Our customers run process chambers, electron microscopes and ion implanters, where oil vapour and vibration spoil the work. We need a magnetically levitated turbomolecular pump of our own, 1,000 a year, driven by our existing separate controller.

1. Pump at least 230 L/s of nitrogen, with the inlet guarded so that a 4 mm ball cannot reach the rotor.
2. Reach 5 × 10⁻⁶ Pa with a backing pressure of 10 Pa.
3. Fit these neighbours: ISO-K 100 chamber flange (130 mm outside) on top; KF25 backing line (40 mm) at the side; KF10 purge line (30 mm), blanked on delivery; a frame below with eight M8 screws on a 146 mm circle; cable plug MS3116F20-41S.
4. Stay within 260 mm height and 200 mm body width. No port, with its blank, may reach beyond 140 mm from the axis. Mass under 13 kg.
5. Run upright or on its side, without any lubricant.
6. Work from the controller: 48 V, at most 260 W, three phases up to 1,000 Hz, 2 A peak for each magnet channel. Reach full speed within 6 minutes.
7. Survive four losses of levitation at full speed between services. If the rotor fails, everything stays inside the pump and the pump stays on its frame.
8. Stand nitrogen, argon, hydrogen and traces of halogens. Customers with halogens supply purge nitrogen. Allow bake-out at the inlet flange to 100 °C.
9. Cost no more than €4,000 to make, bought parts included.
10. Suit our shop: precision machining with clean assembly. We have no machine that can wind coils inside a bore.

**Design reasoning**

**What the rotor must do**

Blades must move at a good part of the speed of nitrogen molecules, about 470 m/s on average. A rotor 136 mm across at 48,000 rpm has a tip speed of π × 0.136 × 800 = 342 m/s. Its inlet annulus, 70 to 136 mm, is 107 cm². At 11.8 L/s per cm², 1,260 L/s strike it, so 230 L/s behind a guard asks for about a fifth to be kept.

The other loads follow from that rotor:

- Weight with shaft: about 17 N.
- Inertia, summed over hub and blades: about 0.0023 kg m². Energy: ½ × 0.0023 × 5,027² = 29 kJ.
- Run-up at constant torque, peaking at 230 W: 29,000 / 115 = 250 s before losses.
- Seizure: 0.0023 × 5,027 = 11.6 N m s. If it stops in an assumed 10 ms, that is 1.2 kN m, or 2 kN on each M8 anchor.

**Fitting the height, the frequency and the mass**

| Choice | Alternative | Why the alternative loses |
|---|---|---|
| Magnets and motor on a column inside a bell-shaped rotor | All of them below the blades | The overlap of 66 mm is lost: 302 mm high against 260 |
| Two-pole motor magnet, 800 Hz | Four-pole | Needs 1,600 Hz; the controller ends at 1,000 |
| Aluminium base | Stainless base | About 0.9 L of metal: 4.7 kg more, near 16 kg in all |
| One-piece rotor, split stators | Separate rotor discs, whole stators | Ten more joints to keep centred and balanced at speed |
| Sheet stators, twisted blades | Milled stators | 20 halves a pump; at an assumed quarter hour each, five machine hours, which the price cannot carry |

**Eleven rows, steep to flat**

Two intake rows of 24 blades at 40° give speed. Three rows of 36 at 30° follow, then six rows of 36 at 20° for compression. The hub grows from 70 through 84 to 100 mm as the gas shrinks. Ten stator discs lean the other way. Their rims have a bore of 135 mm, so they reach 0.5 mm in over the rotor's tips and bar the straight way back along the spacers.

A thin ring at the 100 mm hub carries 2,810 × 251² = 177 MPa. With blades I expect about 200 MPa, so the rotor is 7075-T6. The peak at the web's screw holes, fatigue, and creep when hot must be worked out before release.

**A hub that loosens at speed**

Speed opens the bore in the rotor's web. At 120 °C I estimate the web 0.018 mm loose on the shaft's spigot, although it starts 0.04 tight. A thin boss, 20 mm across and 8 high, therefore stands clear of the bell's pull. Heat takes 16 × 13 × 10⁻⁶ × 100 = 0.021 mm of its grip and speed 0.001, which leaves 0.018 mm tight. Six M4 screws hold the rotor down.

**Five magnetic axes on 2 A**

Two eight-pole radial magnets and one axial pair hold the shaft. The radial gap is 0.3 mm. With 200 turns a pole and 0.6 A the field is 0.50 T, and two poles of 6 × 12 mm pull 13 N. On its side, the upper magnet carries about 13 N.

The axial magnets have 190 turns and gaps of 0.4 mm. With the rotor landed the gap is 0.55 mm, and 2 A pulls 73 N without leakage. I expect about 59 N, over three times the weight.

**Landing without touching a blade**

Dry bearings with ceramic balls catch the shaft after 0.15 mm, half the magnetic gap. The upper one is a 6805; a matched 6802 pair below also stops the shaft both ways along its axis. Tilted between them, the rotor's top moves 0.26 mm sideways. Blade tips have 0.75 mm. After heat, speed and the spacers' play, roughly 0.1 mm is left.

**Coils that nobody can wind in place**

Magnet and sensor poles are straight, so finished coils slide on from the bore. Motor teeth need wide shoes, so they are loose: the coil goes on over the dovetail, then the tooth goes into its yoke. The cores are shrunk into the column, 0.09 mm tight, and potted.

**Pieces and how they are made**

| Piece | Material | Process | What it asks of the shape |
|---|---|---|---|
| Casing | Stainless 304 | Forge, turn, mill | Seal bore and shoulder in one chucking |
| Base, column | Aluminium 6061-T6, nickel-plated | Turn, mill, drill | Open seal recesses, stock drills |
| Rotor | Aluminium 7075-T6, nickel-plated | Turn, mill on five axes | Straight blades, 0.4 mm land on both edges |
| Stator halves | Aluminium 5052-H32, 0.4 mm | Cut sheet, twist in a die | Narrow necks |
| Spacers | Aluminium 6061-T6 | Turn from tube | Both seats from one zero |
| Shaft, stop sleeve, target screw | Stainless 420 | Turn, grind; shaft and sleeve hardened first | Steps below the shaft's head fall to one end |
| Cups, thrust disc | Stainless 430 | Turn, grind | Flat pole faces |
| Cores, teeth, shaft sleeves | Electrical steel NO20 | Stamp, stack, bond | One outline through the stack |
| Collars, magnet can | Titanium grade 5 | Turn from tube | Plain rings |
| Inlet screen | Stainless 304, 0.5 mm | Laser | 0.4 mm webs |

Bearings, samarium-cobalt motor magnet, axial sensor, speed pick-up, thermistor, connector, seals, screws and the KF10 blank are bought.

**One clamp for the whole stack**

The casing's inner shoulder presses eleven spacers onto the base, metal to metal. Its foot stays 0.5 mm off the base to take up the stack's tolerance, so this joint seals radially, on an O-ring round the base's spigot.

**Order of assembly**

1. Put coils on poles and teeth; solder them to their link boards.
2. Heat the column to 130 °C, seat the top core, stand a key rod in it to set the angles, lower the other cores and their distance rings over the rod, close it with the bearing housing, and pot. Fit the upper bearing; screw the column to the base.
3. Build and grind the shaft. Shrink the rotor on at 120 °C with the spigot in dry ice, then balance.
4. Lower the shaft through the column. From below fit bearing pair, upper magnet, stop sleeve, thrust disc, target screw, gap ring and lower magnet.
5. Solder and fit the connector; close the bottom and side ports.
6. Stack spacers and stator halves, the halves from the sides until they butt. Add casing, screen and spring ring.

**Check against the brief**

1. Speed: to be tested. I estimate 295 L/s bare, about 258 behind the screen, which costs an eighth. Guard: met; the holes are hexagons 2.8 mm across flats, 3.2 across corners, against a 4 mm ball.
2. Pressure: to be tested. It needs a compression of 2 × 10⁶. I estimate 6 × 10⁷ even with every stator split 0.2 mm open. The blades' edge lands cost some compression too.
3. Neighbours: met. ISO-K 100 flange 130 mm, KF25 40 mm, KF10 30 mm and blanked, eight M8 on 146 mm, 41-pin receptacle of shell size 20 for the plug.
4. Size and mass: met. Height 236 mm of 260, body 180 mm of 200, furthest reach 126 mm of 140 at the purge clamp, about 11 kg of 13.
5. Attitude and lubricant: no lubricant, met. Running upright, to be tested. Running on its side, to be tested; about 0.6 A of the 2 A.
6. Supply: three phases at 800 Hz of 1,000, met. 48 V and 260 W: not shown; 230 W at the shaft leaves 30 W for losses in motor and magnets, so these and the motor's turns are still to be calculated. Run-up time and peak pull: to be tested.
7. Landings: to be tested; I expect about five before the bearings are renewed, and the rotor then needs rebalancing. Containment and anchoring: to be tested.
8. Gases: to be tested. Wetted aluminium is nickel-plated, but coils and some plain aluminium rely on the purge. Bake-out: to be tested; the fits keep their grip to 120 °C, but heat leaves mainly through column and base to the air, so the floating rotor's temperature has to be worked out first.
9. Cost: not costed; parts and hours need pricing against the €4,000. Sheet stators, repeated spacers and catalogue bearings serve it.
10. Shop: winding met; every coil is wound on a former. Forging, stamping, laser cutting, hardening and plating lie outside machining and assembly, and need suppliers.

design.py (build123d, millimetres) builds the pieces and their assembly, and ends with product, the parts list, where each made piece names the folder of its shop programs. Part 1 of 2:

FILE: design.py
"""Turbomolecular pump, 300 L/s: eleven blade rows on five active magnetic axes, 48,000 rpm."""
from collections import namedtuple
from itertools import accumulate
from math import cos, hypot, pi, radians, sin, tan

from build123d import *


# Outside; heights count from the floor
BASE_D, BARREL_D, NECK_D, NECK_BLEND = 180, 156, 108, 3
PLATE_TOP, BASE_TOP, FOOT_TOP, BARREL_TOP, NECK_Z, HEIGHT = 11, 63, 71, 189, 204, 236
FOOT_Z = BASE_TOP + 0.5  # the casing stands on the spacer stack; the open seam takes up the stack's tolerance
INLET_D, INLET_T, INLET_RECESS, RECESS_DEPTH, CLAW_GROOVE = 130, 12, 102, 4.5, (115, 125, 2)  # ISO 1609, ISO-K 100
RIM_GROOVE_Z, RIM_GROOVE_D, CLAW_R, EDGE_BREAK = HEIGHT - 5, 3, 1.5, 0.3
FLAT, PORT_Z = 82, 37
CONNECTOR_AT, OUTLET_AT = -90, 0
PURGE_AT, EARTH_OFFSET = 90, 26
SHELL_SQUARE, SHELL_HOLES, SHELL_D, SHELL_L, SHELL_T = 36.5, 29.4, 31.75, 18, 3  # MIL-DTL-26482, shell 20: takes the plug MS3116F20-41S
PIN_RINGS, PIN_D, INSERT_DEPTH, KEYWAYS = ((0, 1), (3.8, 7), (7.2, 13), (10.6, 20)), 1, 8.4, (105, 140, 215, 265)  # insert 20-41
Stub = namedtuple("Stub", "rim recess tube bore port square holes blank")
OUTLET = Stub(40, 26.2, 28, 24, 28, 42, 34, 56)  # ISO 2861, KF25
PURGE = Stub(30, 12.2, 14, 10, 14, 35, 27, 46)  # ISO 2861, KF10
STUB_L, STUB_T, STUB_SPIGOT, KF_RIM, KF_TAPER, KF_RECESS = 32, 6, 4, 3, 15, 2.5
KF_WEB, KF_SEAL, CLAMP_SCREW_X, CLAMP_EAR = 3.9, (15, 5), 24.5, 6  # the purge port's blank, ring and clamp
PORTS = [(CONNECTOR_AT, 28, SHELL_HOLES, 3), (OUTLET_AT, OUTLET.port, OUTLET.holes, 4),
         (PURGE_AT, PURGE.port, PURGE.holes, 4)]  # way, bore, square of screws, their thread

# Screw circles
Bolts = namedtuple("Bolts", "m r n start")
CASING_BOLTS = Bolts(5, 84, 8, 22.5)
PLATE_BOLTS, ANCHORS, COLUMN_BOLTS = Bolts(6, 60, 8, 22.5), Bolts(8, 73, 8, 0), Bolts(5, 50, 6, 0)
RETAINER_BOLTS, CUP_BOLTS = Bolts(3, 22.5, 4, 45), Bolts(4, 33, 4, 0)
UPPER_CUP_BOLTS, DOWELS = Bolts(3, CUP_BOLTS.r, 2, 45), Bolts(3, CUP_BOLTS.r, 2, 135)
ROTOR_BOLTS, HEAD_VENTS = Bolts(4, 15, 6, 30), Bolts(2, 14.5, 2, 0)
# The rotor is balanced on its top and its skirt's rim, and trimmed in the pump on its top and the thrust disc
BALANCE_HOLES, BALANCE_DEPTH, BALANCE_RIM_D, BALANCE_RIM_H, DISC_HOLES = Bolts(3, 28, 12, 15), 5, 78, 2.5, Bolts(3, 20.5, 8, 0)
CLEARANCE = {3: 3.4, 4: 4.5, 5: 5.5, 6: 6.6}
TAP_DRILL = {3: 2.5, 4: 3.3, 5: 4.2, 6: 5, 8: 6.8}
TAPPED = {3: 6, 4: 10, 5: 13, 6: 13.5}  # depth of blind threads

# Seats and seals
BASE_BORE, CASING_BORE, THROAT, PLAY = 90, 149, 100, 0.1
PLATE_FLOOR, PLATE_WELL, PLATE_SPIGOT, COUNTERBORE, HEAD_ROOM = 5, 84, 6, 11, 6.5
CORD, PORT_CORD, SQUEEZED, SEAL_WIDTH = 2.5, 2, 0.76, 1.35  # a recess's depth and width, in cords
WELL_X, WELL_L, WELL_W, WELL_FLOOR = 62, 30, 12, 36
GLAND_D, GLAND_Z, GLAND_W, LEAD_IN = CASING_BORE - 2 * SQUEEZED * CORD, BASE_TOP + 1.2, SEAL_WIDTH * CORD, 1.2
SCREEN_Z, SCREEN_T, MESH_PITCH, MESH_WEB = 227, 0.5, 3.2, 0.4
RING_WIRE, RING_GROOVE, RING_ARC, RING_BEND, RING_TAB = 1.6, 2, 340, 3.5, 5

# Blading, from the outlet end up; the angle counts from the plane of the disc
Stage = namedtuple("Stage", "pitch hub angle blades thick vanes depth neck")  # short necks let little gas back
COMPRESSION = Stage(8.5, 100, 20, 36, 0.8, 56, 3, 0.8)
MIDDLE = Stage(11, 84, 30, 36, 1.0, 48, 4.5, 1.2)
INTAKE = Stage(14.5, 70, 40, 24, 1.2, 36, 7.5, 1.6)
STAGES = 6 * [COMPRESSION] + 3 * [MIDDLE] + 2 * [INTAKE]
ROTOR_D, ROTOR_TOP, BLADE_GAP, BLADE_LAND, HUB_STEP = 136, 186, 1, 0.4, 3
SPACER_BORE, LIP_D, LIP_H, REBATE = 137.5, 144, 2, 2.2
STATOR_D, SHEET, SLIT, NECK_W, DIP = 143.5, 0.4, 0.6, 1.6, 0.5  # DIP: of a blade under its rim
RIM_LAP = 0.5  # a stator's rim reaches in over the rotor's tips, so that no straight way leads back along the spacers
SEATS = list(accumulate([s.pitch for s in STAGES], initial=FOOT_TOP))  # where each spacer stands
ROWS = [(low - SHEET - DIP + under.depth + BLADE_GAP, high - SHEET - DIP - BLADE_GAP, s)
        for low, high, under, s in zip(SEATS, SEATS[1:], STAGES[:1] + STAGES, STAGES)]
ROWS[-1] = (ROWS[-1][0], ROTOR_TOP, INTAKE)
ROTOR_Z, STACK_TOP = ROWS[0][0], SEATS[-1] - SHEET

# Column and its stators
COLUMN_Z, COLUMN_D, NOSE_D, SKIRT_D, FLANGE_D, FLANGE_Z, FLANGE_TOP, CUP_THREAD = 54, 68, 53, 74, 110, 59, 66, 8.5
CORE_D, SLOT_D, SLEEVE_D, GAP, MOTOR_GAP, LANDING = 58, 44, 24, 0.3, 1, 0.15
CORE_SHRINK, HOUSING_SHRINK = 0.09, 0.04  # the column is filled at 130 C, when it is 0.15 wider; a bake at 120 C takes 0.07 of the cores' grip
Core = namedtuple("Core", "poles start width length build leads hole")
BEARING = Core(8, 0, 6, 12, 2.8, ("X1", "Y1", "COM", "X2", "Y2"), 0.6)
SENSOR = Core(4, 67.5, 5, 3, 1.5, ("OSCA", "X", "Y", "OSCB"), 0.6)  # its poles stand in line with the magnets
MOTOR = Core(6, 0, 6, 14, 4.7, ("U", "V", "W"), 1.2)
SHOE, SLOT_MOUTH, ROOT_NECK, ROOT_L, BOND = 1.2, 2.5, 4.2, 2, 0.02
COIL_PLAY = 0.2  # between a coil and its bare pole, for 0.1 of insulation and the resin
COIL_R, COIL_L, TAIL_R, TAIL_Y, BOARD_T, BOARD_BORE, BOARD_D, TAB_W = 14.5, 5.8, 15.8, 1.2, 0.8, 27, 45, 9
SHORT_RING, LONG_RING, HOUSING_SPIGOT, END_PLAY, OVERHANG = 7, 10, 6, 2, 1  # END_PLAY, under the lowest core, takes up the stack's tolerance
UNDERCUT_D, UNDERCUT_W = CORE_D + 0.6, 1.5
LOW_BEARING_Z, _, LOW_SENSOR_Z, _, MOTOR_Z, _, TOP_SENSOR_Z, _, TOP_BEARING_Z, CORES_TOP = accumulate([
    COLUMN_Z + HOUSING_SPIGOT + END_PLAY, BEARING.length, SHORT_RING, SENSOR.length, LONG_RING, MOTOR.length,
    LONG_RING, SENSOR.length, SHORT_RING, BEARING.length])
LEAD_R, LEAD_HOLE, LEAD_SLOT, KEY_AT, KEY_Z, KEY_L = 25, 4.5, 8, 67.5, 50, 89
KEY_HOLE = 3  # also every hole in the motor's yoke, which needs its iron for the magnet's flux
LEADS = {LOW_BEARING_Z: 157.5, MOTOR_Z: 202.5, TOP_BEARING_Z: 247.5, LOW_SENSOR_Z: 112.5, TOP_SENSOR_Z: -67.5}
BEARINGS, SENSORS = (LOW_BEARING_Z, TOP_BEARING_Z), (LOW_SENSOR_Z, TOP_SENSOR_Z)
THERMISTOR_R, THERMISTOR_AT, THERMISTOR_L, THERMISTOR_LEADS = 18.4, LEADS[MOTOR_Z] - 210, 6, 22.5  # between two motor coils
LEAD_SLOTS = sorted([*LEADS.values(), THERMISTOR_LEADS])
TOP_RACE, LOW_RACE, TOP_RACE_Z = (25, 37, 7), (15, 24, 5), 146  # ISO 15, 6805 and 6802
COLUMN_TOP, RETAINER_T, RETAINER_BORE = TOP_RACE_Z + TOP_RACE[2], 3, 33

# Shaft and axial bearing
SHAFT_D, TAIL_D, SPIGOT_D, HEAD_D, MAGNET_D, COLLAR_D, CENTRE, TAIL_CENTRE = 18, 10, 16, 38, 22, 23.8, 2.2, 7
HUB_SHRINK = 0.04  # ground to suit the bore, which at 120 C passes a spigot from dry ice
BOSS_D, BOSS_TOP = 20, 184  # speed opens the bore in the web; this thin boss stands clear of the bell's pull and keeps its grip
CAN_SHRINK, LOCK_PRESS, DISC_PRESS, LOCK_L = 0.03, 0.03, 0.01, 4
HEAD_Z, WEB_Z, SHAFT_TOP, WEB_TOP, POCKET_D, SPOT_D = 160, 166, BOSS_TOP - 1, 176, 42, 30  # the spot face joins the screw holes to HEAD_VENTS
HOUSING_Z, DECK_Z, CUP_H, CUP_BORE, CUP_FLOOR, COIL_GROOVE, NOTCH_W, NOTCH_AT = 44, 56, 13, 20, 8, (32, 50, 9.5), 6, 112.5
DISC_D, DISC_T, DISC_FLATS, AXIAL_GAP = 56, 5, 54, 0.4
DISC_Z = HOUSING_Z - CUP_H - AXIAL_GAP - DISC_T
SHAFT_Z, STOP_Z, SHOULDER_Z = DISC_Z + 0.5, HOUSING_Z + 2 * LOW_RACE[2] + LANDING, CORES_TOP + OVERHANG
SHAFT_SEATS = TAIL_D + DISC_PRESS, LOW_RACE[0] - 2 * LANDING, SHAFT_D - BOND, TOP_RACE[0] - 2 * LANDING, SPIGOT_D + HUB_SHRINK
TARGET_M, TARGET_L, TARGET_H, TARGET_FLATS, TAIL_THREAD, RELIEF_D, RELIEF_W, VENT_D = 6, 10, 5, 15, 11.5, 4.6, 2, 1.5
LOW_CUP_H, GAP_RING_H, HUB_TOP, CUP_SINK, DOWEL_L, DOWEL_PLAY = 14, DISC_T + 2 * AXIAL_GAP, HOUSING_Z - LANDING, (6, 3.5), 30, 0.02
LOW_CUP_Z, SENSOR_M, SENSOR_L, SENSOR_GAP = DISC_Z - AXIAL_GAP - LOW_CUP_H, 6, 14, 0.5
PROBE_HOLE, PICKUP_L, PICKUP_AT = 3, 10, 67.5
LABEL_T = 0.15

UP = (Align.CENTER, Align.CENTER, Align.MIN)
DOWN = (Align.CENTER, Align.CENTER, Align.MAX)


def polar(r, angle, z=0):
    return r * cos(radians(angle)), r * sin(radians(angle)), z


def circle_of(bolts, z=0):
    return [polar(bolts.r, bolts.start + 360 / bolts.n * i, z) for i in range(bolts.n)]


def square_of(side):
    return [(x * side / 2, y * side / 2) for x, y in ((1, 1), (-1, 1), (-1, -1), (1, -1))]


def facing(angle, r=FLAT, z=PORT_Z):
    """An upright plane that looks away from the pump's axis."""
    return Plane(polar(r, angle, z), x_dir=polar(1, angle + 90), z_dir=polar(1, angle))


def turned(*corners, datum=0):
    """A solid of revolution. A corner is (diameter, height), or (diameter, height, chamfer or fillet, size)."""
    with BuildPart() as p:
        with BuildSketch(Plane.XZ) as s:
            Polygon(*[(d / 2, z - datum) for d, z, *_ in corners], align=None)
            for d, z, ease, size in (c for c in corners if len(c) == 4):
                ease(s.vertices().sort_by_distance((d / 2, z - datum, 0))[0], size)
        revolve(axis=Axis.Z)
    return p.part


def make_ring(bore, outside, height, edge=0):
    with BuildPart() as p:
        Cylinder(outside / 2, height, align=UP)
        Hole(bore / 2)
        if edge:
            chamfer(p.edges().filter_by(GeomType.CIRCLE), edge)
    return p.part


def tapped(m, depth=None):
    """A blind thread with the tap drill's hole under it."""
    depth, core = depth or TAPPED[m], TAP_DRILL[m]
    floor = depth + m / 2
    return turned((0, 0), (0, -floor - core / 2 * tan(radians(20))), (core, -floor), (core, -depth), (m, -depth), (m, 0))


def make_casing():
    """The vacuum wall and burst guard; its inner shoulder clamps the spacer stack, and its bore seals on the base's spigot."""
    back, ring_z, mouth = HEIGHT - INLET_T, SCREEN_Z + SCREEN_T - 2 * PLAY, CASING_BORE + 2 * LEAD_IN * tan(radians(30))
    claw_in, claw_out, claw_depth = CLAW_GROOVE
    with BuildPart() as p:
        add(turned(
            (mouth, FOOT_Z), (BASE_D, FOOT_Z, chamfer, 0.5), (BASE_D, FOOT_TOP, chamfer, 0.5),
            (BARREL_D, FOOT_TOP, fillet, 0.9), (BARREL_D, BARREL_TOP, fillet, 2), (NECK_D, NECK_Z, fillet, NECK_BLEND),
            (NECK_D, back), (claw_in, back, chamfer, EDGE_BREAK),
            (claw_in, back + claw_depth, fillet, CLAW_R), (claw_out, back + claw_depth, fillet, CLAW_R),
            (claw_out, back, chamfer, EDGE_BREAK), (INLET_D, back, chamfer, 0.5), (INLET_D, HEIGHT, chamfer, 0.5),
            (INLET_RECESS, HEIGHT, chamfer, EDGE_BREAK), (INLET_RECESS, HEIGHT - RECESS_DEPTH),
            (THROAT, HEIGHT - RECESS_DEPTH, chamfer, EDGE_BREAK),
            (THROAT, ring_z + RING_GROOVE), (THROAT + RING_WIRE, ring_z + RING_GROOVE),  # spring ring's groove
            (THROAT + RING_WIRE, ring_z), (THROAT, ring_z), (THROAT, SCREEN_Z),
            (THROAT - 4, SCREEN_Z), (THROAT - 4, SCREEN_Z - 2), (THROAT, SCREEN_Z - 4),  # screen's ledge
            (THROAT, NECK_Z - 2), (SPACER_BORE, BARREL_TOP + 1),
            (SPACER_BORE, STACK_TOP), (CASING_BORE, STACK_TOP),  # shoulder
            (CASING_BORE, FOOT_Z + LEAD_IN), datum=FOOT_Z))
        with Locations((0, 0, RIM_GROOVE_Z - FOOT_Z)):
            Torus(INLET_D / 2, RIM_GROOVE_D / 2, mode=Mode.SUBTRACT)
        chamfer(p.edges(Select.LAST).group_by(SortBy.LENGTH)[-1], EDGE_BREAK)
        with Locations(circle_of(CASING_BOLTS)):
            Hole(CLEARANCE[CASING_BOLTS.m] / 2)
    return p.part


def make_base():
    seal_d, seal_z, step = BASE_BORE + 2 * SEAL_WIDTH * CORD, PLATE_TOP + SQUEEZED * CORD, SEATS[0] - REBATE
    top, axis_z, threads = BASE_TOP - PLATE_TOP, PORT_Z - PLATE_TOP, {m: tapped(m) for m in TAPPED}
    spigot = CASING_BORE - PLAY
    with BuildPart() as p:
        add(turned(
            (seal_d, PLATE_TOP), (BASE_D, PLATE_TOP, chamfer, 0.5), (BASE_D, BASE_TOP, chamfer, 0.5),
            (spigot, BASE_TOP), (spigot, GLAND_Z), (GLAND_D, GLAND_Z), (GLAND_D, GLAND_Z + GLAND_W),
            (spigot, GLAND_Z + GLAND_W), (spigot, step, chamfer, 0.3), (LIP_D - PLAY, step),
            (LIP_D - PLAY, SEATS[0], chamfer, 0.3), (SPACER_BORE, SEATS[0]), (SPACER_BORE, BASE_TOP), (FLANGE_D, BASE_TOP),
            (FLANGE_D, FLANGE_Z), (BASE_BORE, FLANGE_Z), (BASE_BORE, seal_z, chamfer, 0.3), (seal_d, seal_z),
            datum=PLATE_TOP))
        with BuildSketch(Plane((WELL_X, 0, top))):  # exhaust well
            SlotOverall(WELL_L, WELL_W, rotation=90)
        extrude(amount=WELL_FLOOR - BASE_TOP, mode=Mode.SUBTRACT)
        for way, bore, square, m in PORTS:
            with Locations(facing(way, z=axis_z)):
                Box(BASE_D, BASE_D, BASE_D / 2 - FLAT + 1, align=UP, mode=Mode.SUBTRACT)
                Cylinder(bore / 2, port_depth(way), align=DOWN, mode=Mode.SUBTRACT)
                Cylinder(bore / 2 + SEAL_WIDTH * PORT_CORD, SQUEEZED * PORT_CORD, align=DOWN, mode=Mode.SUBTRACT)
                with Locations(square_of(square) + [(EARTH_OFFSET, 0)] * (way == PURGE_AT)):
                    add(threads[m], mode=Mode.SUBTRACT)
        for bolts, z, tilt in (CASING_BOLTS, top, 0), (COLUMN_BOLTS, FLANGE_Z - PLATE_TOP, 0), (PLATE_BOLTS, 0, 180):
            with Locations(circle_of(bolts, z)):
                add(threads[bolts.m], rotation=(tilt, 0, 0), mode=Mode.SUBTRACT)
    return p.part


def port_depth(way):
    """The outlet ends in the exhaust well; the other ports open into the base's bore."""
    return FLAT - (WELL_X - WELL_W / 2 - 1 if way == OUTLET_AT else BASE_BORE / 2 - 4)


def make_bottom_plate():
    top = PLATE_TOP + PLATE_SPIGOT
    with BuildPart() as p:
        add(turned((0, 0), (BASE_D, 0, chamfer, 0.5), (BASE_D, PLATE_TOP, chamfer, 0.5), (BASE_BORE - PLAY, PLATE_TOP),
                   (BASE_BORE - PLAY, top, chamfer, 0.5), (PLATE_WELL, top, chamfer, 1.5),
                   (PLATE_WELL, PLATE_FLOOR), (0, PLATE_FLOOR)))
        with Locations([Pos(at) * Rot(180, 0, 0) for at in circle_of(PLATE_BOLTS)]):
            CounterBoreHole(CLEARANCE[PLATE_BOLTS.m] / 2, COUNTERBORE / 2, HEAD_ROOM)
        with Locations(circle_of(ANCHORS)):
            Hole(ANCHORS.m / 2)
    return p.part


def stub_blank(s):
    back = STUB_L - KF_RIM
    return turned((s.bore, -STUB_SPIGOT), (s.port - 2 * PLAY, -STUB_SPIGOT, chamfer, 0.5), (s.port - 2 * PLAY, 0),
                  (s.blank, 0), (s.blank, STUB_T), (s.tube, STUB_T),
                  (s.tube, back - (s.rim - s.tube) / 2 * tan(radians(KF_TAPER))), (s.rim, back), (s.rim, STUB_L, chamfer, 0.3),
                  (s.recess, STUB_L), (s.recess, STUB_L - KF_RECESS), (s.bore, STUB_L - KF_RECESS))


def make_stub(s):
    with BuildPart() as p:
        add(stub_blank(s))
        Box(s.square, s.square, 3 * STUB_L, mode=Mode.INTERSECT)
        with Locations(square_of(s.holes)):
            Hole(CLEARANCE[4] / 2, STUB_T)
    return p.part


def make_bell():
    """The rotor without its blades."""
    steps = [(under.hub, s.hub, low - HUB_STEP) for under, (low, _, s) in zip(STAGES, ROWS[1:]) if s != under]
    cone, rim = CORES_TOP + 2, ROTOR_Z - BALANCE_RIM_H
    return turned((COLUMN_D + 2, rim, chamfer, 0.5), (BALANCE_RIM_D, rim), (BALANCE_RIM_D, ROTOR_Z, fillet, 1), (COMPRESSION.hub, ROTOR_Z),
                  *[(d, z) for *pair, z in steps for d in pair], (INTAKE.hub, ROTOR_TOP),
                  (POCKET_D, ROTOR_TOP, chamfer, 0.5), (POCKET_D, WEB_TOP, fillet, 1),
                  (BOSS_D, WEB_TOP, fillet, 1), (BOSS_D, BOSS_TOP), (SPIGOT_D, BOSS_TOP),
                  (SPIGOT_D, WEB_Z + 0.5), (SPOT_D, WEB_Z + 0.5), (SPOT_D, WEB_Z), (NOSE_D + 2, WEB_Z, fillet, 3),
                  (NOSE_D + 2, cone + (COLUMN_D - NOSE_D) / 2), (COLUMN_D + 2, cone, fillet, 2), datum=ROTOR_Z)


def make_blade(low, high, s):
    """Its leading edge is the upper one: the rotor turns anticlockwise, seen from the inlet."""
    lean, half = (high - low) / 2 / tan(radians(s.angle)), s.thick / 2 / sin(radians(s.angle))
    with BuildPart() as p:
        with BuildSketch(Plane.YZ.offset(s.hub / 2 - 2)):
            Polygon((-lean - half, 0), (-lean + half, 0), (lean + half, high - low), (lean - half, high - low), align=None)
            Rectangle(2 * (lean + half - BLADE_LAND / tan(radians(s.angle))), 2 * s.pitch, mode=Mode.INTERSECT)  # a land on both edges
        extrude(amount=ROTOR_D / 2)
        Cylinder(ROTOR_D / 2, 4 * s.pitch, rotation=(0, 0, 180), mode=Mode.INTERSECT)
    return p.part


def make_rotor():
    bell, blades, thread = make_bell(), [make_blade(*row) for row in ROWS], tapped(BALANCE_HOLES.m, BALANCE_DEPTH)
    with BuildPart() as p:
        add(bell)
        with Locations(circle_of(ROTOR_BOLTS)):
            Hole(CLEARANCE[ROTOR_BOLTS.m] / 2)
        with Locations(circle_of(BALANCE_HOLES, ROTOR_TOP - ROTOR_Z)):
            add(thread, mode=Mode.SUBTRACT)
        for blade, (low, _, s) in zip(blades, ROWS):
            with Locations((0, 0, low - ROTOR_Z)), PolarLocations(0, s.blades):
                add(blade)
    return p.part


def vane_span(s):
    """Radii of a stator's bore, of its inner ring's rim, and of its outer ring's bore."""
    return s.hub / 2 + BLADE_GAP, s.hub / 2 + BLADE_GAP + 2, ROTOR_D / 2 - RIM_LAP


def vane_outline(s):
    _, inner, outer = vane_span(s)
    root, tip, pitch = inner + s.neck, outer - s.neck, 2 * pi / s.vanes
    return [(root, NECK_W / 2), *[(r, (NECK_W / 2 + SLIT) / cos(pitch) - r * tan(pitch)) for r in (root, tip)], (tip, NECK_W / 2)]


def vane_angles(s):
    return [360 / s.vanes * (i + 1) - 2 for i in range(s.vanes)]


def make_vane(s):
    """A stator blade, twisted up on its two necks, against the rotor's lean."""
    _, inner, outer = vane_span(s)
    with BuildPart() as p:
        with BuildSketch(Plane.XY.rotated((-s.angle, 0, 0))):
            Polygon(*vane_outline(s), align=None)
        extrude(amount=SHEET / 2, both=True)
        for root, end in (inner - 0.1, inner + s.neck), (outer + 0.1, outer - s.neck):
            for r, twist in (root, 0), (end, -s.angle):
                with BuildSketch(Plane.YZ.offset(r)):
                    Rectangle(NECK_W, SHEET, rotation=twist)
            loft(ruled=True)
    return p.part


def make_stator_half(s):
    (bore, inner, outer), vane = vane_span(s), make_vane(s)
    vanes = [Rot(0, 0, a) for a in vane_angles(s) if a < 180]
    with BuildPart() as p:
        with BuildSketch():
            for r, mode in (STATOR_D / 2, Mode.ADD), (outer, Mode.SUBTRACT), (inner, Mode.ADD), (bore, Mode.SUBTRACT):
                Circle(r, mode=mode)
            with Locations((0, PLAY)):
                Rectangle(BASE_D, BASE_D, align=(Align.CENTER, Align.MIN), mode=Mode.INTERSECT)
            with Locations(vanes), Locations(((inner + outer) / 2, 0)):
                Rectangle(outer - inner + 0.2, NECK_W, mode=Mode.SUBTRACT)
        extrude(amount=SHEET / 2, both=True)
        with Locations(vanes):
            add(vane)
    return p.part


def make_spacer(s):
    """Its land and the next spacer's foot pinch a stator's rim; its lip centres it on the land below."""
    land, outside = s.pitch - SHEET, CASING_BORE - 2 * PLAY
    return turned((SPACER_BORE, 0), (LIP_D, 0), (LIP_D, -LIP_H, chamfer, 0.3), (outside, -LIP_H),
                  (outside, land - REBATE, chamfer, 0.3), (LIP_D - PLAY, land - REBATE), (LIP_D - PLAY, land, chamfer, 0.3),
                  (SPACER_BORE, land))


def make_column():
    """Stands inside the rotor's bell and carries the upper touchdown bearing, and the cores against an undercut shoulder."""
    cone, undercut = CORES_TOP + 1, CORES_TOP - UNDERCUT_W
    threads = {RETAINER_BOLTS: tapped(RETAINER_BOLTS.m), CUP_BOLTS: tapped(CUP_BOLTS.m, CUP_THREAD)}
    with BuildPart() as p:
        add(turned(
            (CORE_D, COLUMN_Z, chamfer, 0.5), (SKIRT_D, COLUMN_Z, chamfer, 0.5), (SKIRT_D, FLANGE_Z),
            (FLANGE_D - PLAY / 2, FLANGE_Z, chamfer, 0.5), (FLANGE_D - PLAY / 2, FLANGE_TOP, chamfer, 0.5),
            (COLUMN_D, FLANGE_TOP, fillet, 2), (COLUMN_D, cone), (NOSE_D, cone + (COLUMN_D - NOSE_D) / 2),
            (NOSE_D, COLUMN_TOP, chamfer, 0.3), (TOP_RACE[1], COLUMN_TOP, chamfer, 0.3), (TOP_RACE[1], TOP_RACE_Z),
            (RETAINER_BORE, TOP_RACE_Z), (RETAINER_BORE, TOP_RACE_Z - 2), (SLOT_D + 2, TOP_RACE_Z - 2),
            (SLOT_D + 2, CORES_TOP), (UNDERCUT_D, CORES_TOP), (UNDERCUT_D, undercut), (CORE_D, undercut), datum=COLUMN_Z))
        with Locations(circle_of(COLUMN_BOLTS)):
            Hole(CLEARANCE[COLUMN_BOLTS.m] / 2)
        for bolts, z, tilt in (RETAINER_BOLTS, COLUMN_TOP - COLUMN_Z, 0), (CUP_BOLTS, 0, 180):
            with Locations(circle_of(bolts, z)):
                add(threads[bolts], rotation=(tilt, 0, 0), mode=Mode.SUBTRACT)
    return p.part


def make_bolted_ring(bore, outside, height, bolts):
    with BuildPart() as p:
        add(make_ring(bore, outside, height, 0.3))
        with Locations(circle_of(bolts)):
            Hole(CLEARANCE[bolts.m] / 2)
    return p.part


def make_retainer():
    return make_bolted_ring(RETAINER_BORE, NOSE_D, RETAINER_T, RETAINER_BOLTS)


def make_gap_ring():
    """The speed pick-up is set flush with its bore."""
    with BuildPart() as p:
        add(make_bolted_ring(DISC_D + 2 * SENSOR_GAP, SKIRT_D, GAP_RING_H, CUP_BOLTS))
        with Locations(circle_of(DOWELS)):
            Hole((DOWELS.m + DOWEL_PLAY) / 2)
        with Locations(facing(PICKUP_AT, 0, GAP_RING_H / 2)):
            Cylinder(PROBE_HOLE / 2, SKIRT_D, align=UP, mode=Mode.SUBTRACT)
    return p.part


def make_bearing_housing():
    """Holds the lower touchdown bearings; its spigot centres it in the column, and the axial magnets hang on its dowels."""
    seat, top, spigot = HOUSING_Z + 2 * LOW_RACE[2], COLUMN_Z + HOUSING_SPIGOT, CORE_D + HOUSING_SHRINK
    with BuildPart() as p:
        add(turned((LOW_RACE[1], HOUSING_Z, chamfer, 0.3), (SKIRT_D, HOUSING_Z, chamfer, 0.3), (SKIRT_D, COLUMN_Z),
                   (spigot, COLUMN_Z), (spigot, top, chamfer, 0.3), (CORE_D - 3, top), (CORE_D - 3, DECK_Z), (CUP_BORE + 1, DECK_Z),
                   (CUP_BORE + 1, seat), (LOW_RACE[1], seat), datum=HOUSING_Z))
        with BuildSketch(), Locations([Rot(0, 0, a) * Pos(LEAD_R + 10, 0) for a in LEAD_SLOTS]):
            SlotCenterToCenter(20, LEAD_SLOT)
        extrude(amount=top - HOUSING_Z, mode=Mode.SUBTRACT)
        for bolts, d in (CUP_BOLTS, CLEARANCE[CUP_BOLTS.m]), (UPPER_CUP_BOLTS, UPPER_CUP_BOLTS.m), (DOWELS, DOWELS.m):
            with Locations(circle_of(bolts)):
                Hole(d / 2)
        with Locations(polar(LEAD_R, KEY_AT, KEY_Z - HOUSING_Z)):
            Cylinder(KEY_HOLE / 2, DECK_Z - KEY_Z, align=UP, mode=Mode.SUBTRACT)
    return p.part


def make_key_rod():
    """Runs through all five cores and sets their angles; an insulator, so that it makes no shorted turn."""
    return make_probe(KEY_HOLE - PLAY, KEY_L)


def cup_holes(bolts, side):
    """Their places in the lower (1) or the upper (-1) cup, whose notch lies along x."""
    return circle_of(bolts._replace(start=side * (bolts.start - NOTCH_AT)))


def make_cup(height, side, *bore):
    """An axial magnet's iron, pole faces up, with a notch for the coil's leads."""
    inner, outer, depth = COIL_GROOVE
    with BuildPart() as p:
        add(turned((SKIRT_D, 0, chamfer, 0.3), (SKIRT_D, height, chamfer, 0.3), (CUP_BORE, height), *bore))
        with BuildSketch(Plane.XY.offset(height)):
            Circle(outer / 2)
            Rectangle(SKIRT_D, NOTCH_W, align=(Align.MIN, Align.CENTER))
            Circle(inner / 2, mode=Mode.SUBTRACT)
        extrude(amount=-depth, mode=Mode.SUBTRACT)
        for bolts, d in (CUP_BOLTS, CLEARANCE[CUP_BOLTS.m]), (DOWELS, DOWELS.m + DOWEL_PLAY):
            with Locations(cup_holes(bolts, side)):
                Hole(d / 2)
    return p.part


def make_upper_cup():
    """Two screws of its own hold it and the touchdown bearings while the shaft's end float is measured."""
    with BuildPart() as p:
        add(make_cup(CUP_H, -1, (CUP_BORE, 0)))
        with Locations((0, 0, CUP_H)), Locations(cup_holes(UPPER_CUP_BOLTS, -1)):
            CounterBoreHole(CLEARANCE[UPPER_CUP_BOLTS.m] / 2, CUP_SINK[0] / 2, CUP_SINK[1])
    return p.part


def make_lower_cup():
    return make_cup(LOW_CUP_H, 1, (CUP_BORE, CUP_FLOOR), (SENSOR_M, CUP_FLOOR), (SENSOR_M, 0))  # M6 x 0.5 for the axial sensor


def make_axial_coil():
    return make_ring(COIL_GROOVE[0] + 2 * COIL_PLAY, COIL_GROOVE[1] - 2 * COIL_PLAY, COIL_GROOVE[2] - 0.5)


def make_shaft(stock=0):
    """It floats LANDING clear of the touchdown bearings, sideways and endways."""
    tail, low, seat, high, spigot = (d + 2 * stock for d in SHAFT_SEATS)
    hub, stop, shoulder, web, cone = HUB_TOP - stock, STOP_Z - stock, SHOULDER_Z - stock, WEB_Z + stock, 2 * tan(radians(30))
    thread = tapped(TARGET_M, TAIL_THREAD)
    with BuildPart() as p:
        add(turned((0, SHAFT_Z + TAIL_CENTRE / cone), (TAIL_CENTRE, SHAFT_Z), (tail, SHAFT_Z, chamfer, 0.4 + stock),
                   (tail, hub), (low, hub), (low, stop), (seat, stop, chamfer, 0.3 + 2 * stock), (seat, shoulder), (high, shoulder),
                   (high, HEAD_Z), (HEAD_D, HEAD_Z), (HEAD_D, web, chamfer, 0.3 + stock), (spigot, web),
                   (spigot, SHAFT_TOP, chamfer, 0.8 + stock), (CENTRE * cone, SHAFT_TOP), (0, SHAFT_TOP - CENTRE), datum=SHAFT_Z))
        add(thread, rotation=(180, 0, 0), mode=Mode.SUBTRACT)
        for bolts in ROTOR_BOLTS, HEAD_VENTS:
            with Locations(circle_of(bolts)):
                Hole(bolts.m / 2)
    return p.part


def make_stop_sleeve(stock=0):
    """Hardened, to land on the touchdown bearing; its length is ground to suit, to centre the thrust disc between the cups."""
    bore, top = TAIL_D + 2 * DISC_PRESS - 2 * stock, HUB_TOP - DISC_Z - DISC_T + stock
    return turned((bore, -stock), (SHAFT_D, -stock), (SHAFT_D, top, chamfer, 0.2 + stock), (bore, top, chamfer, 0.3 + 2 * stock))


def make_thrust_disc(stock=0):
    """Soft magnetic; its tapped holes take balance screws, and the puller."""
    bore, face = TAIL_D - 2 * stock, DISC_T + stock
    with BuildPart() as p:
        add(turned((bore, -stock), (DISC_D, -stock), (DISC_D, face), (bore, face, chamfer, 0.3 + 2 * stock)))
        Box(DISC_FLATS, 2 * DISC_D, DISC_D, mode=Mode.INTERSECT)  # two flats for the speed pick-up
        with Locations(circle_of(DISC_HOLES)):
            Hole(DISC_HOLES.m / 2)
    return p.part


def target_blank(stock=0):
    return turned((0, -TARGET_H - stock), (SHAFT_D, -TARGET_H - stock), (SHAFT_D, 0), (RELIEF_D, 0), (RELIEF_D, RELIEF_W),
                  (TARGET_M, RELIEF_W), (TARGET_M, TARGET_L, chamfer, 0.7), (0, TARGET_L))


def make_target_screw():
    """Clamps the thrust disc; its ground head is the axial sensor's target, so the vent leaves by the flats."""
    with BuildPart() as p:
        add(target_blank())
        Box(TARGET_FLATS, 2 * SHAFT_D, 3 * TARGET_L, mode=Mode.INTERSECT)
        with Locations((0, 0, -TARGET_H / 2)):
            Cylinder(VENT_D / 2, 2 * TARGET_L, align=UP, mode=Mode.SUBTRACT)
            Cylinder(1, SHAFT_D, rotation=(0, 90, 0), mode=Mode.SUBTRACT)
    return p.part


def core_bore(c):
    return SLEEVE_D + 2 * (MOTOR_GAP if c == MOTOR else GAP)


def dovetail(play=0):
    neck, end = (SLOT_D / 2 - 0.5, ROOT_NECK / 2 + play), (SLOT_D / 2 + ROOT_L + play, MOTOR.width / 2 + play)
    return [(neck[0], -neck[1]), (end[0], -end[1]), end, neck]


def make_core(c, stock=0):
    """Coils slide on the straight poles from the bore. The motor's core is a yoke with slots for its teeth."""
    keyed = [(KEY_AT - LEADS[z]) % 360 for z in (BEARINGS if c == BEARING else SENSORS)]
    with BuildPart() as p:
        with BuildSketch():
            Circle((CORE_D + CORE_SHRINK) / 2 + stock)
            Circle(SLOT_D / 2, mode=Mode.SUBTRACT)
            if c == MOTOR:
                with PolarLocations(0, c.poles, c.start):
                    Polygon(*dovetail(BOND), align=None, mode=Mode.SUBTRACT)
            else:
                with PolarLocations(SLOT_D / 2 - 5, c.poles, c.start):
                    Rectangle(12, c.width)
                Circle(core_bore(c) / 2 - stock, mode=Mode.SUBTRACT)
            for a in range(0, 360, 45):
                if c != MOTOR or a not in pole_angles(c):
                    with Locations(polar(LEAD_R, a)):
                        Circle((KEY_HOLE if c == MOTOR or a in keyed else LEAD_HOLE) / 2, mode=Mode.SUBTRACT)
        extrude(amount=c.length)
    return p.part


def make_motor_tooth():
    """Its coil slides on over the dovetail, before the tooth goes into the yoke."""
    bore = core_bore(MOTOR) / 2
    with BuildPart() as p:
        with BuildSketch():
            Circle(bore + SHOE)
            with Locations((SLOT_MOUTH, 0)):
                Polygon((0, 0), *[polar(SLOT_D, side * 180 / MOTOR.poles)[:2] for side in (-1, 1)], align=None, mode=Mode.INTERSECT)
            Rectangle(SLOT_D, MOTOR.width, align=(Align.MIN, Align.CENTER))
            Circle(SLOT_D / 2, mode=Mode.INTERSECT)
            Circle(bore, mode=Mode.SUBTRACT)
            Polygon(*dovetail(), align=None)
        extrude(amount=MOTOR.length)
    return p.part


def make_coil(c):
    """One pole's coil, with its two tinned tails."""
    with BuildPart() as p:
        with BuildSketch(Plane.YZ):
            RectangleRounded(c.width + 2 * c.build, c.length + 2 * c.build, c.build)
            RectangleRounded(c.width + 2 * COIL_PLAY, c.length + 2 * COIL_PLAY, 0.3, mode=Mode.SUBTRACT)
        extrude(amount=COIL_L)
        with Locations([(TAIL_R - COIL_R, y, -c.length / 2 - c.build) for y in (-TAIL_Y, TAIL_Y)]):
            Cylinder(c.hole / 2 - PLAY, BOARD_T + 0.4, align=DOWN)
    return p.part


def pole_angles(c):
    return [c.start + 360 / c.poles * i for i in range(c.poles)]


def board_pads(c):
    """The leads' holes, then the two holes of each coil."""
    return [[(LEAD_R, (c.hole + 0.9) * ((len(c.leads) - 1) / 2 - i)) for i in range(len(c.leads))],
            *[[tuple(Vector(TAIL_R, y).rotate(Axis.Z, a))[:2] for y in (-TAIL_Y, TAIL_Y)] for a in pole_angles(c)]]


def make_link_board(c):
    """Joins the coils of one core to each other and to their leads."""
    with BuildPart() as p:
        with BuildSketch() as s:
            Circle(BOARD_D / 2)
            Rectangle(LEAD_R + 1.8, TAB_W, align=(Align.MIN, Align.CENTER))
            fillet(s.vertices(), 1)
            Circle(BOARD_BORE / 2, mode=Mode.SUBTRACT)
            with Locations(sum(board_pads(c), [])):
                Circle(c.hole / 2, mode=Mode.SUBTRACT)
        extrude(amount=BOARD_T)
    return p.part


def make_distance_ring(length):
    return make_ring(CORE_D - 3, CORE_D - PLAY, length)


def make_sleeve(c, stock=0):
    return make_ring(SHAFT_D - 2 * stock, SLEEVE_D + 2 * stock, c.length + 2 * OVERHANG)


def make_collar(length):
    return make_ring(SHAFT_D, COLLAR_D, length - 2 * OVERHANG, 0.3)


def make_lock_collar():
    """Sleeves, collars and magnet slide on and are bonded; this one is pressed on last and closes the stack."""
    return make_ring(SHAFT_D - BOND - LOCK_PRESS, COLLAR_D, LOCK_L, 0.3)


def make_magnet_can():
    return make_ring(MAGNET_D, COLLAR_D, MOTOR.length + 2 * OVERHANG, 0.2)


def mesh_holes():
    rows = range(-round(THROAT / MESH_PITCH), round(THROAT / MESH_PITCH))
    places = [(MESH_PITCH * (i + j % 2 / 2), MESH_PITCH * sin(pi / 3) * j) for j in rows for i in rows]
    return [at for at in places if hypot(*at) < THROAT / 2 - MESH_PITCH]


def make_screen():
    with BuildPart() as p:
        with BuildSketch():
            Circle(THROAT / 2 - PLAY)
            with Locations(mesh_holes()):
                RegularPolygon((MESH_PITCH - MESH_WEB) / 2, 6, major_radius=False, rotation=30, mode=Mode.SUBTRACT)
        extrude(amount=SCREEN_T)
    return p.part


def make_spring_ring():
    """Both ends turn inward, for pliers."""
    with BuildPart() as p:
        with BuildLine() as path:
            wire = start = Line((THROAT / 2 - RING_BEND - RING_TAB, -RING_BEND), (THROAT / 2 - RING_BEND, -RING_BEND))
            for r, angle in (RING_BEND, 90), (THROAT / 2, RING_ARC), (RING_BEND, 90):
                wire = JernArc(wire @ 1, wire % 1, r, angle)
            Line(wire @ 1, wire @ 1 + RING_TAB * (wire % 1))
        with BuildSketch(Plane(start @ 0, z_dir=start % 0)):
            Circle(RING_WIRE / 2)
        sweep(path=path.wire())
    return p.part


# Bought parts

def make_screw(m, length):
    """ISO 4762."""
    head, key = {3: (5.5, 2.5), 4: (7, 3), 5: (8.5, 4), 6: (10, 5)}[m]
    with BuildPart() as p:
        add(turned((0, -length), (m, -length, chamfer, m / 10), (m, 0), (head, 0), (head, m, chamfer, m / 10), (0, m)))
        with BuildSketch(Plane.XY.offset(m)):
            RegularPolygon(key / 2, 6, major_radius=False)
        extrude(amount=-0.55 * m, mode=Mode.SUBTRACT)
    return p.part


def make_pan_screw():
    """ISO 7045 M3 x 8."""
    with BuildPart() as p:
        add(turned((0, -8), (3, -8, chamfer, 0.3), (3, 0), (5.6, 0), (5.6, 2.4, fillet, 1.4), (0, 2.4)))
        with BuildSketch(Plane.XY.offset(2.4)):
            Rectangle(2.6, 0.7)
            Rectangle(0.7, 2.6)
        extrude(amount=-1.4, mode=Mode.SUBTRACT)
    return p.part


def make_balance_screw():
    """ISO 4026 M3 x 4."""
    with BuildPart() as p:
        add(turned((0, -4), (3, -4, chamfer, 0.35), (3, 0), (0, 0)))
        with BuildSketch():
            RegularPolygon(0.75, 6, major_radius=False)
        extrude(amount=-1.5, mode=Mode.SUBTRACT)
    return p.part


def make_nut(m, flats, height):
    """ISO 4032 and 4035."""
    with BuildPart() as p:
        with BuildSketch():
            RegularPolygon(flats / 2, 6, major_radius=False)
            Circle(m / 2, mode=Mode.SUBTRACT)
        extrude(amount=height)
    return p.part


def make_o_ring(bore, cord):
    with BuildPart() as p:
        Torus((bore + cord) / 2, cord / 2)
    return p.part


def make_probe(d, length, edge=0):
    with BuildPart() as p:
        Cylinder(d / 2, length, align=UP)
        if edge:
            chamfer(p.edges().filter_by(GeomType.CIRCLE), edge)
    return p.part


def make_connector_shell():
    with BuildPart() as p:
        with BuildSketch():
            RectangleRounded(SHELL_SQUARE, SHELL_SQUARE, 3.5)
            Circle(13, mode=Mode.SUBTRACT)
            with Locations(square_of(SHELL_HOLES)):
                Circle(1.6, mode=Mode.SUBTRACT)
        extrude(amount=SHELL_T)
        add(turned((26, -STUB_SPIGOT), (27.8, -STUB_SPIGOT), (27.8, 0), (33.5, 0), (33.5, SHELL_T + 1.5, chamfer, 0.5),
                   (SHELL_D, SHELL_T + 1.5), (SHELL_D, SHELL_L, chamfer, 0.5), (28, SHELL_L), (28, SHELL_T), (26, SHELL_T)))
        with Locations((0, 0, SHELL_L)):
            for angle, width in (0, 3.3), *[(a, 1.7) for a in KEYWAYS]:
                Box(width, 14.9, INSERT_DEPTH, rotation=(0, 0, -angle), align=(Align.CENTER, Align.MIN, Align.MAX), mode=Mode.SUBTRACT)
        with Locations([facing(a, SHELL_D / 2 - 0.5, SHELL_L - 2.5) for a in (30, 150, 270)]):  # bayonet pins
            Cylinder(1, 1.7, align=UP)
    return p.part


PINS = sorted(polar(r, 90 + 360 / n * i)[:2] for r, n in PIN_RINGS for i in range(n))  # from left to right
PIN_TAIL = STUB_SPIGOT + 3


def make_connector_insert():
    face = SHELL_L - INSERT_DEPTH
    with BuildPart() as p:
        add(turned((0, -STUB_SPIGOT), (26, -STUB_SPIGOT), (26, SHELL_T), (28, SHELL_T), (28, face), (0, face)))
        with Locations(PINS):
            Hole(PIN_D / 2)
    return p.part


def kf_back(d):
    """The back of a clamped KF10 flange at a diameter, from the middle of the joint."""
    return KF_WEB / 2 + KF_RIM + (PURGE.rim - d) / 2 * tan(radians(KF_TAPER))


def make_centring_ring():
    half = [(PURGE.bore, KF_WEB / 2 + 2), (PURGE.recess - 0.2, KF_WEB / 2 + 2), (PURGE.recess - 0.2, KF_WEB / 2), (KF_SEAL[0], KF_WEB / 2)]
    return turned(*[(d, -z) for d, z in half], *half[::-1])


def make_blank_flange():
    face = KF_WEB / 2
    return turned((0, face + KF_RECESS), (PURGE.recess, face + KF_RECESS), (PURGE.recess, face), (PURGE.rim, face, chamfer, 0.3),
                  (PURGE.rim, kf_back(PURGE.rim)), (PURGE.tube, kf_back(PURGE.tube)), (0, kf_back(PURGE.tube)))


def make_clamp_half():
    half = [(34.5, kf_back(34.5)), (22, kf_back(22)), (22, 8), (40, 8)]
    ring = turned(*[(d, -z) for d, z in half], *half[::-1])
    with BuildPart() as p:
        add(ring)
        with BuildSketch(Plane.XZ), GridLocations(2 * CLAMP_SCREW_X, 0, 2, 1):
            RectangleRounded(12, 10, 2)
            Circle(CLEARANCE[4] / 2, mode=Mode.SUBTRACT)
        extrude(amount=-CLAMP_EAR)
        split(bisect_by=Plane.ZX.offset(1))
    return p.part


def make_label(width, height, triangle=False):
    """Plain film that lies round the barrel."""
    half = BARREL_D / 2 * sin(width / BARREL_D)
    film = make_ring(BARREL_D, BARREL_D + 2 * LABEL_T, height)
    with BuildPart() as p:
        with BuildSketch(Plane.YZ) as s:
            Polygon((-half, 0), (half, 0), *([(0, height)] if triangle else [(half, height), (-half, height)]), align=None)
            fillet(s.vertices(), 1)
        extrude(amount=BARREL_D)
        add(film, rotation=(0, 0, 180), mode=Mode.INTERSECT)
    return p.part


if __name__ == "__main__":
    def at(z, turn=0):
        return Location((0, 0, z), (0, 0, turn))

    def around(bolts, z, piece, tilt=0):
        return [Location(place, (tilt, 0, 0)) * piece for place in circle_of(bolts, z)]

    def port(way, out=0):
        return facing(way, FLAT + out).location

    def spacers(kind):
        piece = make_spacer(kind)
        return [at(z) * piece for z, s in zip(SEATS, STAGES) if s == kind]

    def stators(kind):
        """The splits of neighbouring discs cross."""
        piece = make_stator_half(kind)
        return [at(SEATS[i + 1] - SHEET / 2, 90 * i + side) * piece
                for i, s in enumerate(STAGES[:-1]) if s == kind for side in (0, 180)]

    def copies(piece, *places):
        return [place * piece for place in places]

    def coils(c, *heights):
        return copies(make_coil(c), *[at(z + c.length / 2, LEADS[z] + a) * Pos(COIL_R, 0) for z in heights for a in pole_angles(c)])

    def boards(c, *heights):
        return copies(make_link_board(c), *[at(z - c.build - BOARD_T, LEADS[z]) for z in heights])

    OVER = Rot(180, 0, 0)
    SEAL, PORT_SEAL = SQUEEZED * CORD / 2, SQUEEZED * PORT_CORD / 2
    LOW_COIL_Z, TOP_COIL_Z = DISC_Z - AXIAL_GAP - COIL_GROOVE[2], HOUSING_Z - CUP_H + COIL_GROOVE[2]
    PURGE_JOINT, EARS = port(PURGE_AT, STUB_L + KF_WEB / 2), [Pos(side * CLAMP_SCREW_X, 0, CLAMP_EAR) for side in (-1, 1)]
    assembly = Compound(children=[
        at(PLATE_TOP) * make_base(),  # Base-1
        at(0) * make_bottom_plate(),  # Bottom plate-1
        at(FOOT_Z) * make_casing(),  # Casing-1
        *around(CASING_BOLTS, FOOT_TOP, make_ring(5.3, 10, 1)),  # Casing washer
        *around(CASING_BOLTS, FOOT_TOP + 1, make_ring(5.1, 9.2, 1.2)),  # Lock washer
        *around(CASING_BOLTS, FOOT_TOP + 2.2, make_screw(5, 20)),  # Casing screw
        *around(PLATE_BOLTS, HEAD_ROOM, make_screw(6, 16), 180),  # Plate screw
        at(GLAND_Z + GLAND_W / 2) * make_o_ring(round(GLAND_D), CORD),  # Casing O-ring-1
        at(PLATE_TOP + SEAL) * make_o_ring(BASE_BORE, CORD),  # Plate O-ring-1
        *copies(make_o_ring(OUTLET.port, PORT_CORD), port(CONNECTOR_AT, -PORT_SEAL), port(OUTLET_AT, -PORT_SEAL)),  # Port O-ring
        port(PURGE_AT, -PORT_SEAL) * make_o_ring(PURGE.port, PORT_CORD),  # Purge O-ring-1
        port(OUTLET_AT) * make_stub(OUTLET),  # Outlet stub-1
        port(PURGE_AT) * make_stub(PURGE),  # Purge stub-1
        PURGE_JOINT * make_centring_ring(),  # Centring ring-1
        PURGE_JOINT * make_o_ring(*KF_SEAL),  # Blank O-ring-1
        PURGE_JOINT * make_blank_flange(),  # Blank flange-1
        *copies(make_clamp_half(), PURGE_JOINT, PURGE_JOINT * Rot(0, 0, 180)),  # Clamp half
        *copies(make_screw(4, 16), *[PURGE_JOINT * Rot(-90, 0, 0) * ear for ear in EARS]),  # Clamp screw
        *copies(make_nut(4, 7, 3.2), *[PURGE_JOINT * Rot(90, 0, 0) * ear for ear in EARS]),  # Clamp nut
        *copies(make_screw(4, 14), *[port(way, STUB_T) * Pos(xy) for way, _, side, _ in PORTS[1:] for xy in square_of(side)]),  # Stub screw
        port(PURGE_AT) * Pos(EARTH_OFFSET, 0) * make_ring(4.3, 9, 0.8),  # Earth washer-1
        port(PURGE_AT, 0.8) * Pos(EARTH_OFFSET, 0) * make_screw(4, 8),  # Earth screw-1
        port(CONNECTOR_AT) * make_connector_shell(),  # Connector shell-1
        port(CONNECTOR_AT) * make_connector_insert(),  # Connector insert-1
        *copies(make_probe(PIN_D, PIN_TAIL + SHELL_L - 1.5), *[port(CONNECTOR_AT, -PIN_TAIL) * Pos(xy) for xy in PINS]),  # Connector pin
        *copies(make_pan_screw(), *[port(CONNECTOR_AT, SHELL_T) * Pos(xy) for xy in square_of(SHELL_HOLES)]),  # Connector screw
        at(79, -167) * make_label(80, 31),  # Warning label-1
        at(79, -88) * make_label(82, 20),  # Caution label-1
        at(111, -98) * make_label(35, 30, triangle=True),  # Shock label-1
        at(SCREEN_Z) * make_screen(),  # Inlet screen-1
        at(SCREEN_Z + SCREEN_T + RING_WIRE / 2) * make_spring_ring(),  # Spring ring-1
        *spacers(COMPRESSION),  # Compression spacer
        *spacers(MIDDLE),  # Middle spacer
        *spacers(INTAKE),  # Intake spacer
        *stators(COMPRESSION),  # Compression stator half
        *stators(MIDDLE),  # Middle stator half
        *stators(INTAKE),  # Intake stator half
        at(COLUMN_Z) * make_column(),  # Column-1
        *around(COLUMN_BOLTS, FLANGE_TOP, make_screw(5, 16)),  # Column screw
        *copies(make_core(BEARING), *[at(z, LEADS[z]) for z in BEARINGS]),  # Radial magnet core
        *coils(BEARING, *BEARINGS),  # Radial magnet coil
        *boards(BEARING, *BEARINGS),  # Radial magnet board
        *copies(make_core(SENSOR), *[at(z, LEADS[z]) for z in SENSORS]),  # Sensor core
        *coils(SENSOR, *SENSORS),  # Sensor coil
        *boards(SENSOR, *SENSORS),  # Sensor board
        at(MOTOR_Z, LEADS[MOTOR_Z]) * make_core(MOTOR),  # Motor core-1
        *copies(make_motor_tooth(), *[at(MOTOR_Z, LEADS[MOTOR_Z] + a) for a in pole_angles(MOTOR)]),  # Motor tooth
        *coils(MOTOR, MOTOR_Z),  # Motor coil
        *boards(MOTOR, MOTOR_Z),  # Motor board
        *copies(make_distance_ring(SHORT_RING), *[at(z - SHORT_RING) for z in (LOW_SENSOR_Z, TOP_BEARING_Z)]),  # Short distance ring
        *copies(make_distance_ring(LONG_RING), *[at(z - LONG_RING) for z in (MOTOR_Z, TOP_SENSOR_Z)]),  # Long distance ring
        Pos(polar(LEAD_R, KEY_AT, CORES_TOP - KEY_L)) * make_key_rod(),  # Key rod-1
        at(TOP_RACE_Z) * make_ring(*TOP_RACE, 0.3),  # Upper touchdown bearing-1
        at(COLUMN_TOP) * make_retainer(),  # Retainer-1
        *around(RETAINER_BOLTS, COLUMN_TOP + RETAINER_T, make_screw(3, 8)),  # Retainer screw
        at(HOUSING_Z) * make_bearing_housing(),  # Bearing housing-1
        *copies(make_ring(*LOW_RACE, 0.3), at(HOUSING_Z + LOW_RACE[2]), at(HOUSING_Z)),  # Lower touchdown bearing
        at(HOUSING_Z, NOTCH_AT) * OVER * make_upper_cup(),  # Upper cup-1
        *around(UPPER_CUP_BOLTS, HOUSING_Z - CUP_H + CUP_SINK[1], make_screw(3, 16), 180),  # Upper cup screw
        *around(DOWELS, DISC_Z - 4, make_probe(DOWELS.m, DOWEL_L, 0.3)),  # Cup dowel
        at(LOW_CUP_Z, NOTCH_AT) * make_lower_cup(),  # Lower cup-1
        *copies(make_axial_coil(), at(TOP_COIL_Z) * OVER, at(LOW_COIL_Z)),  # Axial coil
        at(DISC_Z - AXIAL_GAP) * make_gap_ring(),  # Gap ring-1
        *around(CUP_BOLTS, LOW_CUP_Z, make_screw(4, 50), 180),  # Cup screw
        at(DISC_Z - TARGET_H - SENSOR_GAP) * OVER * make_probe(SENSOR_M, SENSOR_L),  # Axial sensor-1
        at(LOW_CUP_Z) * OVER * make_nut(SENSOR_M, 10, 3.2),  # Sensor nut-1
        facing(PICKUP_AT, DISC_D / 2 + SENSOR_GAP, DISC_Z + DISC_T / 2).location * make_probe(PROBE_HOLE - PLAY, PICKUP_L),  # Speed pick-up-1
        Pos(polar(THERMISTOR_R, THERMISTOR_AT, MOTOR_Z + 4)) * make_probe(PROBE_HOLE - PLAY, THERMISTOR_L),  # Thermistor-1
        at(SHAFT_Z) * make_shaft(),  # Shaft-1
        at(ROTOR_Z) * make_rotor(),  # Rotor-1
        *around(ROTOR_BOLTS, WEB_TOP, make_screw(4, 16)),  # Rotor screw
        *around(BALANCE_HOLES._replace(n=3), ROTOR_TOP, make_balance_screw()),  # Balance screw
        *around(DISC_HOLES._replace(n=2), DISC_Z + 0.5, make_balance_screw(), 180),  # Disc balance screw
        *copies(make_sleeve(BEARING), *[at(z - OVERHANG) for z in BEARINGS]),  # Armature sleeve
        *copies(make_sleeve(SENSOR), *[at(z - OVERHANG) for z in SENSORS]),  # Target sleeve
        *copies(make_collar(SHORT_RING), *[at(z - SHORT_RING + OVERHANG) for z in (LOW_SENSOR_Z, TOP_BEARING_Z)]),  # Short collar
        at(LOW_BEARING_Z - OVERHANG - LOCK_L) * make_lock_collar(),  # Lock collar-1
        *copies(make_collar(LONG_RING), *[at(z - LONG_RING + OVERHANG) for z in (MOTOR_Z, TOP_SENSOR_Z)]),  # Long collar
        at(MOTOR_Z - OVERHANG) * make_ring(SHAFT_D, MAGNET_D + CAN_SHRINK, MOTOR.length + 2 * OVERHANG, 0.3),  # Motor magnet-1
        at(MOTOR_Z - OVERHANG) * make_magnet_can(),  # Magnet can-1
        at(DISC_Z) * make_thrust_disc(),  # Thrust disc-1
        at(DISC_Z + DISC_T) * make_stop_sleeve(),  # Stop sleeve-1
        at(DISC_Z) * make_target_screw(),  # Target screw-1
    ])

    def some(name, last, first=1):
        return [f"{name}-{i}" for i in range(first, last + 1)]

    def made(material, finish, *names):
        return {n: {"folder": n.lower().replace(" ", "_"), "material": material, "finish": finish} for n in names}

    def put(way, travel, *steps):
        return [{"put": [s] if isinstance(s, str) else s, "from": way, "travel": travel} for s in steps]

    def group(name, first, *steps):
        return {"group": name, "steps": [{"put": [first]}, *steps]}

    ABOVE, BELOW = [0, 0, 1], [0, 0, -1]
    SPACERS = some("Compression spacer", 6) + some("Middle spacer", 3) + some("Intake spacer", 2)
    HALVES = some("Compression stator half", 12) + some("Middle stator half", 6) + some("Intake stator half", 2)
    WOUND = {"top magnet": ("Radial magnet", 2, TOP_BEARING_Z, BEARING), "top sensor": ("Sensor", 2, TOP_SENSOR_Z, SENSOR),
             "motor": ("Motor", 1, MOTOR_Z, MOTOR), "low sensor": ("Sensor", 1, LOW_SENSOR_Z, SENSOR),
             "low magnet": ("Radial magnet", 1, LOW_BEARING_Z, BEARING)}
    COILS = {key: some(f"{name} coil", i * c.poles, (i - 1) * c.poles + 1) for key, (name, i, _, c) in WOUND.items()}
    TEETH = some("Motor tooth", MOTOR.poles)
    OVER_MAGNET = ["Armature sleeve-2", "Short collar-2", "Target sleeve-2", "Long collar-2"]
    UNDER_MAGNET = ["Long collar-1", "Target sleeve-1", "Short collar-1", "Armature sleeve-1"]
    LABELS = {"Warning label": (-167, "#eeeef2"), "Caution label": (-88, "#dedcd2"), "Shock label": (-98, "#e0c41c")}
    CONNECTOR = "hermetic box receptacle MIL-DTL-26482 20-41P, 41 solder-cup pins, 5 A 250 V"

    def coils_on(key):
        """The steps that bring a core's finished coils to their places."""
        _, _, z, c = WOUND[key]
        if c == MOTOR:
            return put(ABOVE, 30, *[f"@wound {tooth}" for tooth in TEETH], "Thermistor-1")
        return [{"put": [coil], "path": [polar(-COIL_R, LEADS[z] + a), [0, 0, 25]]} for coil, a in zip(COILS[key], pole_angles(c))]

    # Power runs round the left of the base's bore and signals round the right, each to its own side of the connector
    Branch = namedtuple("Branch", "end way nets wire colour amps")
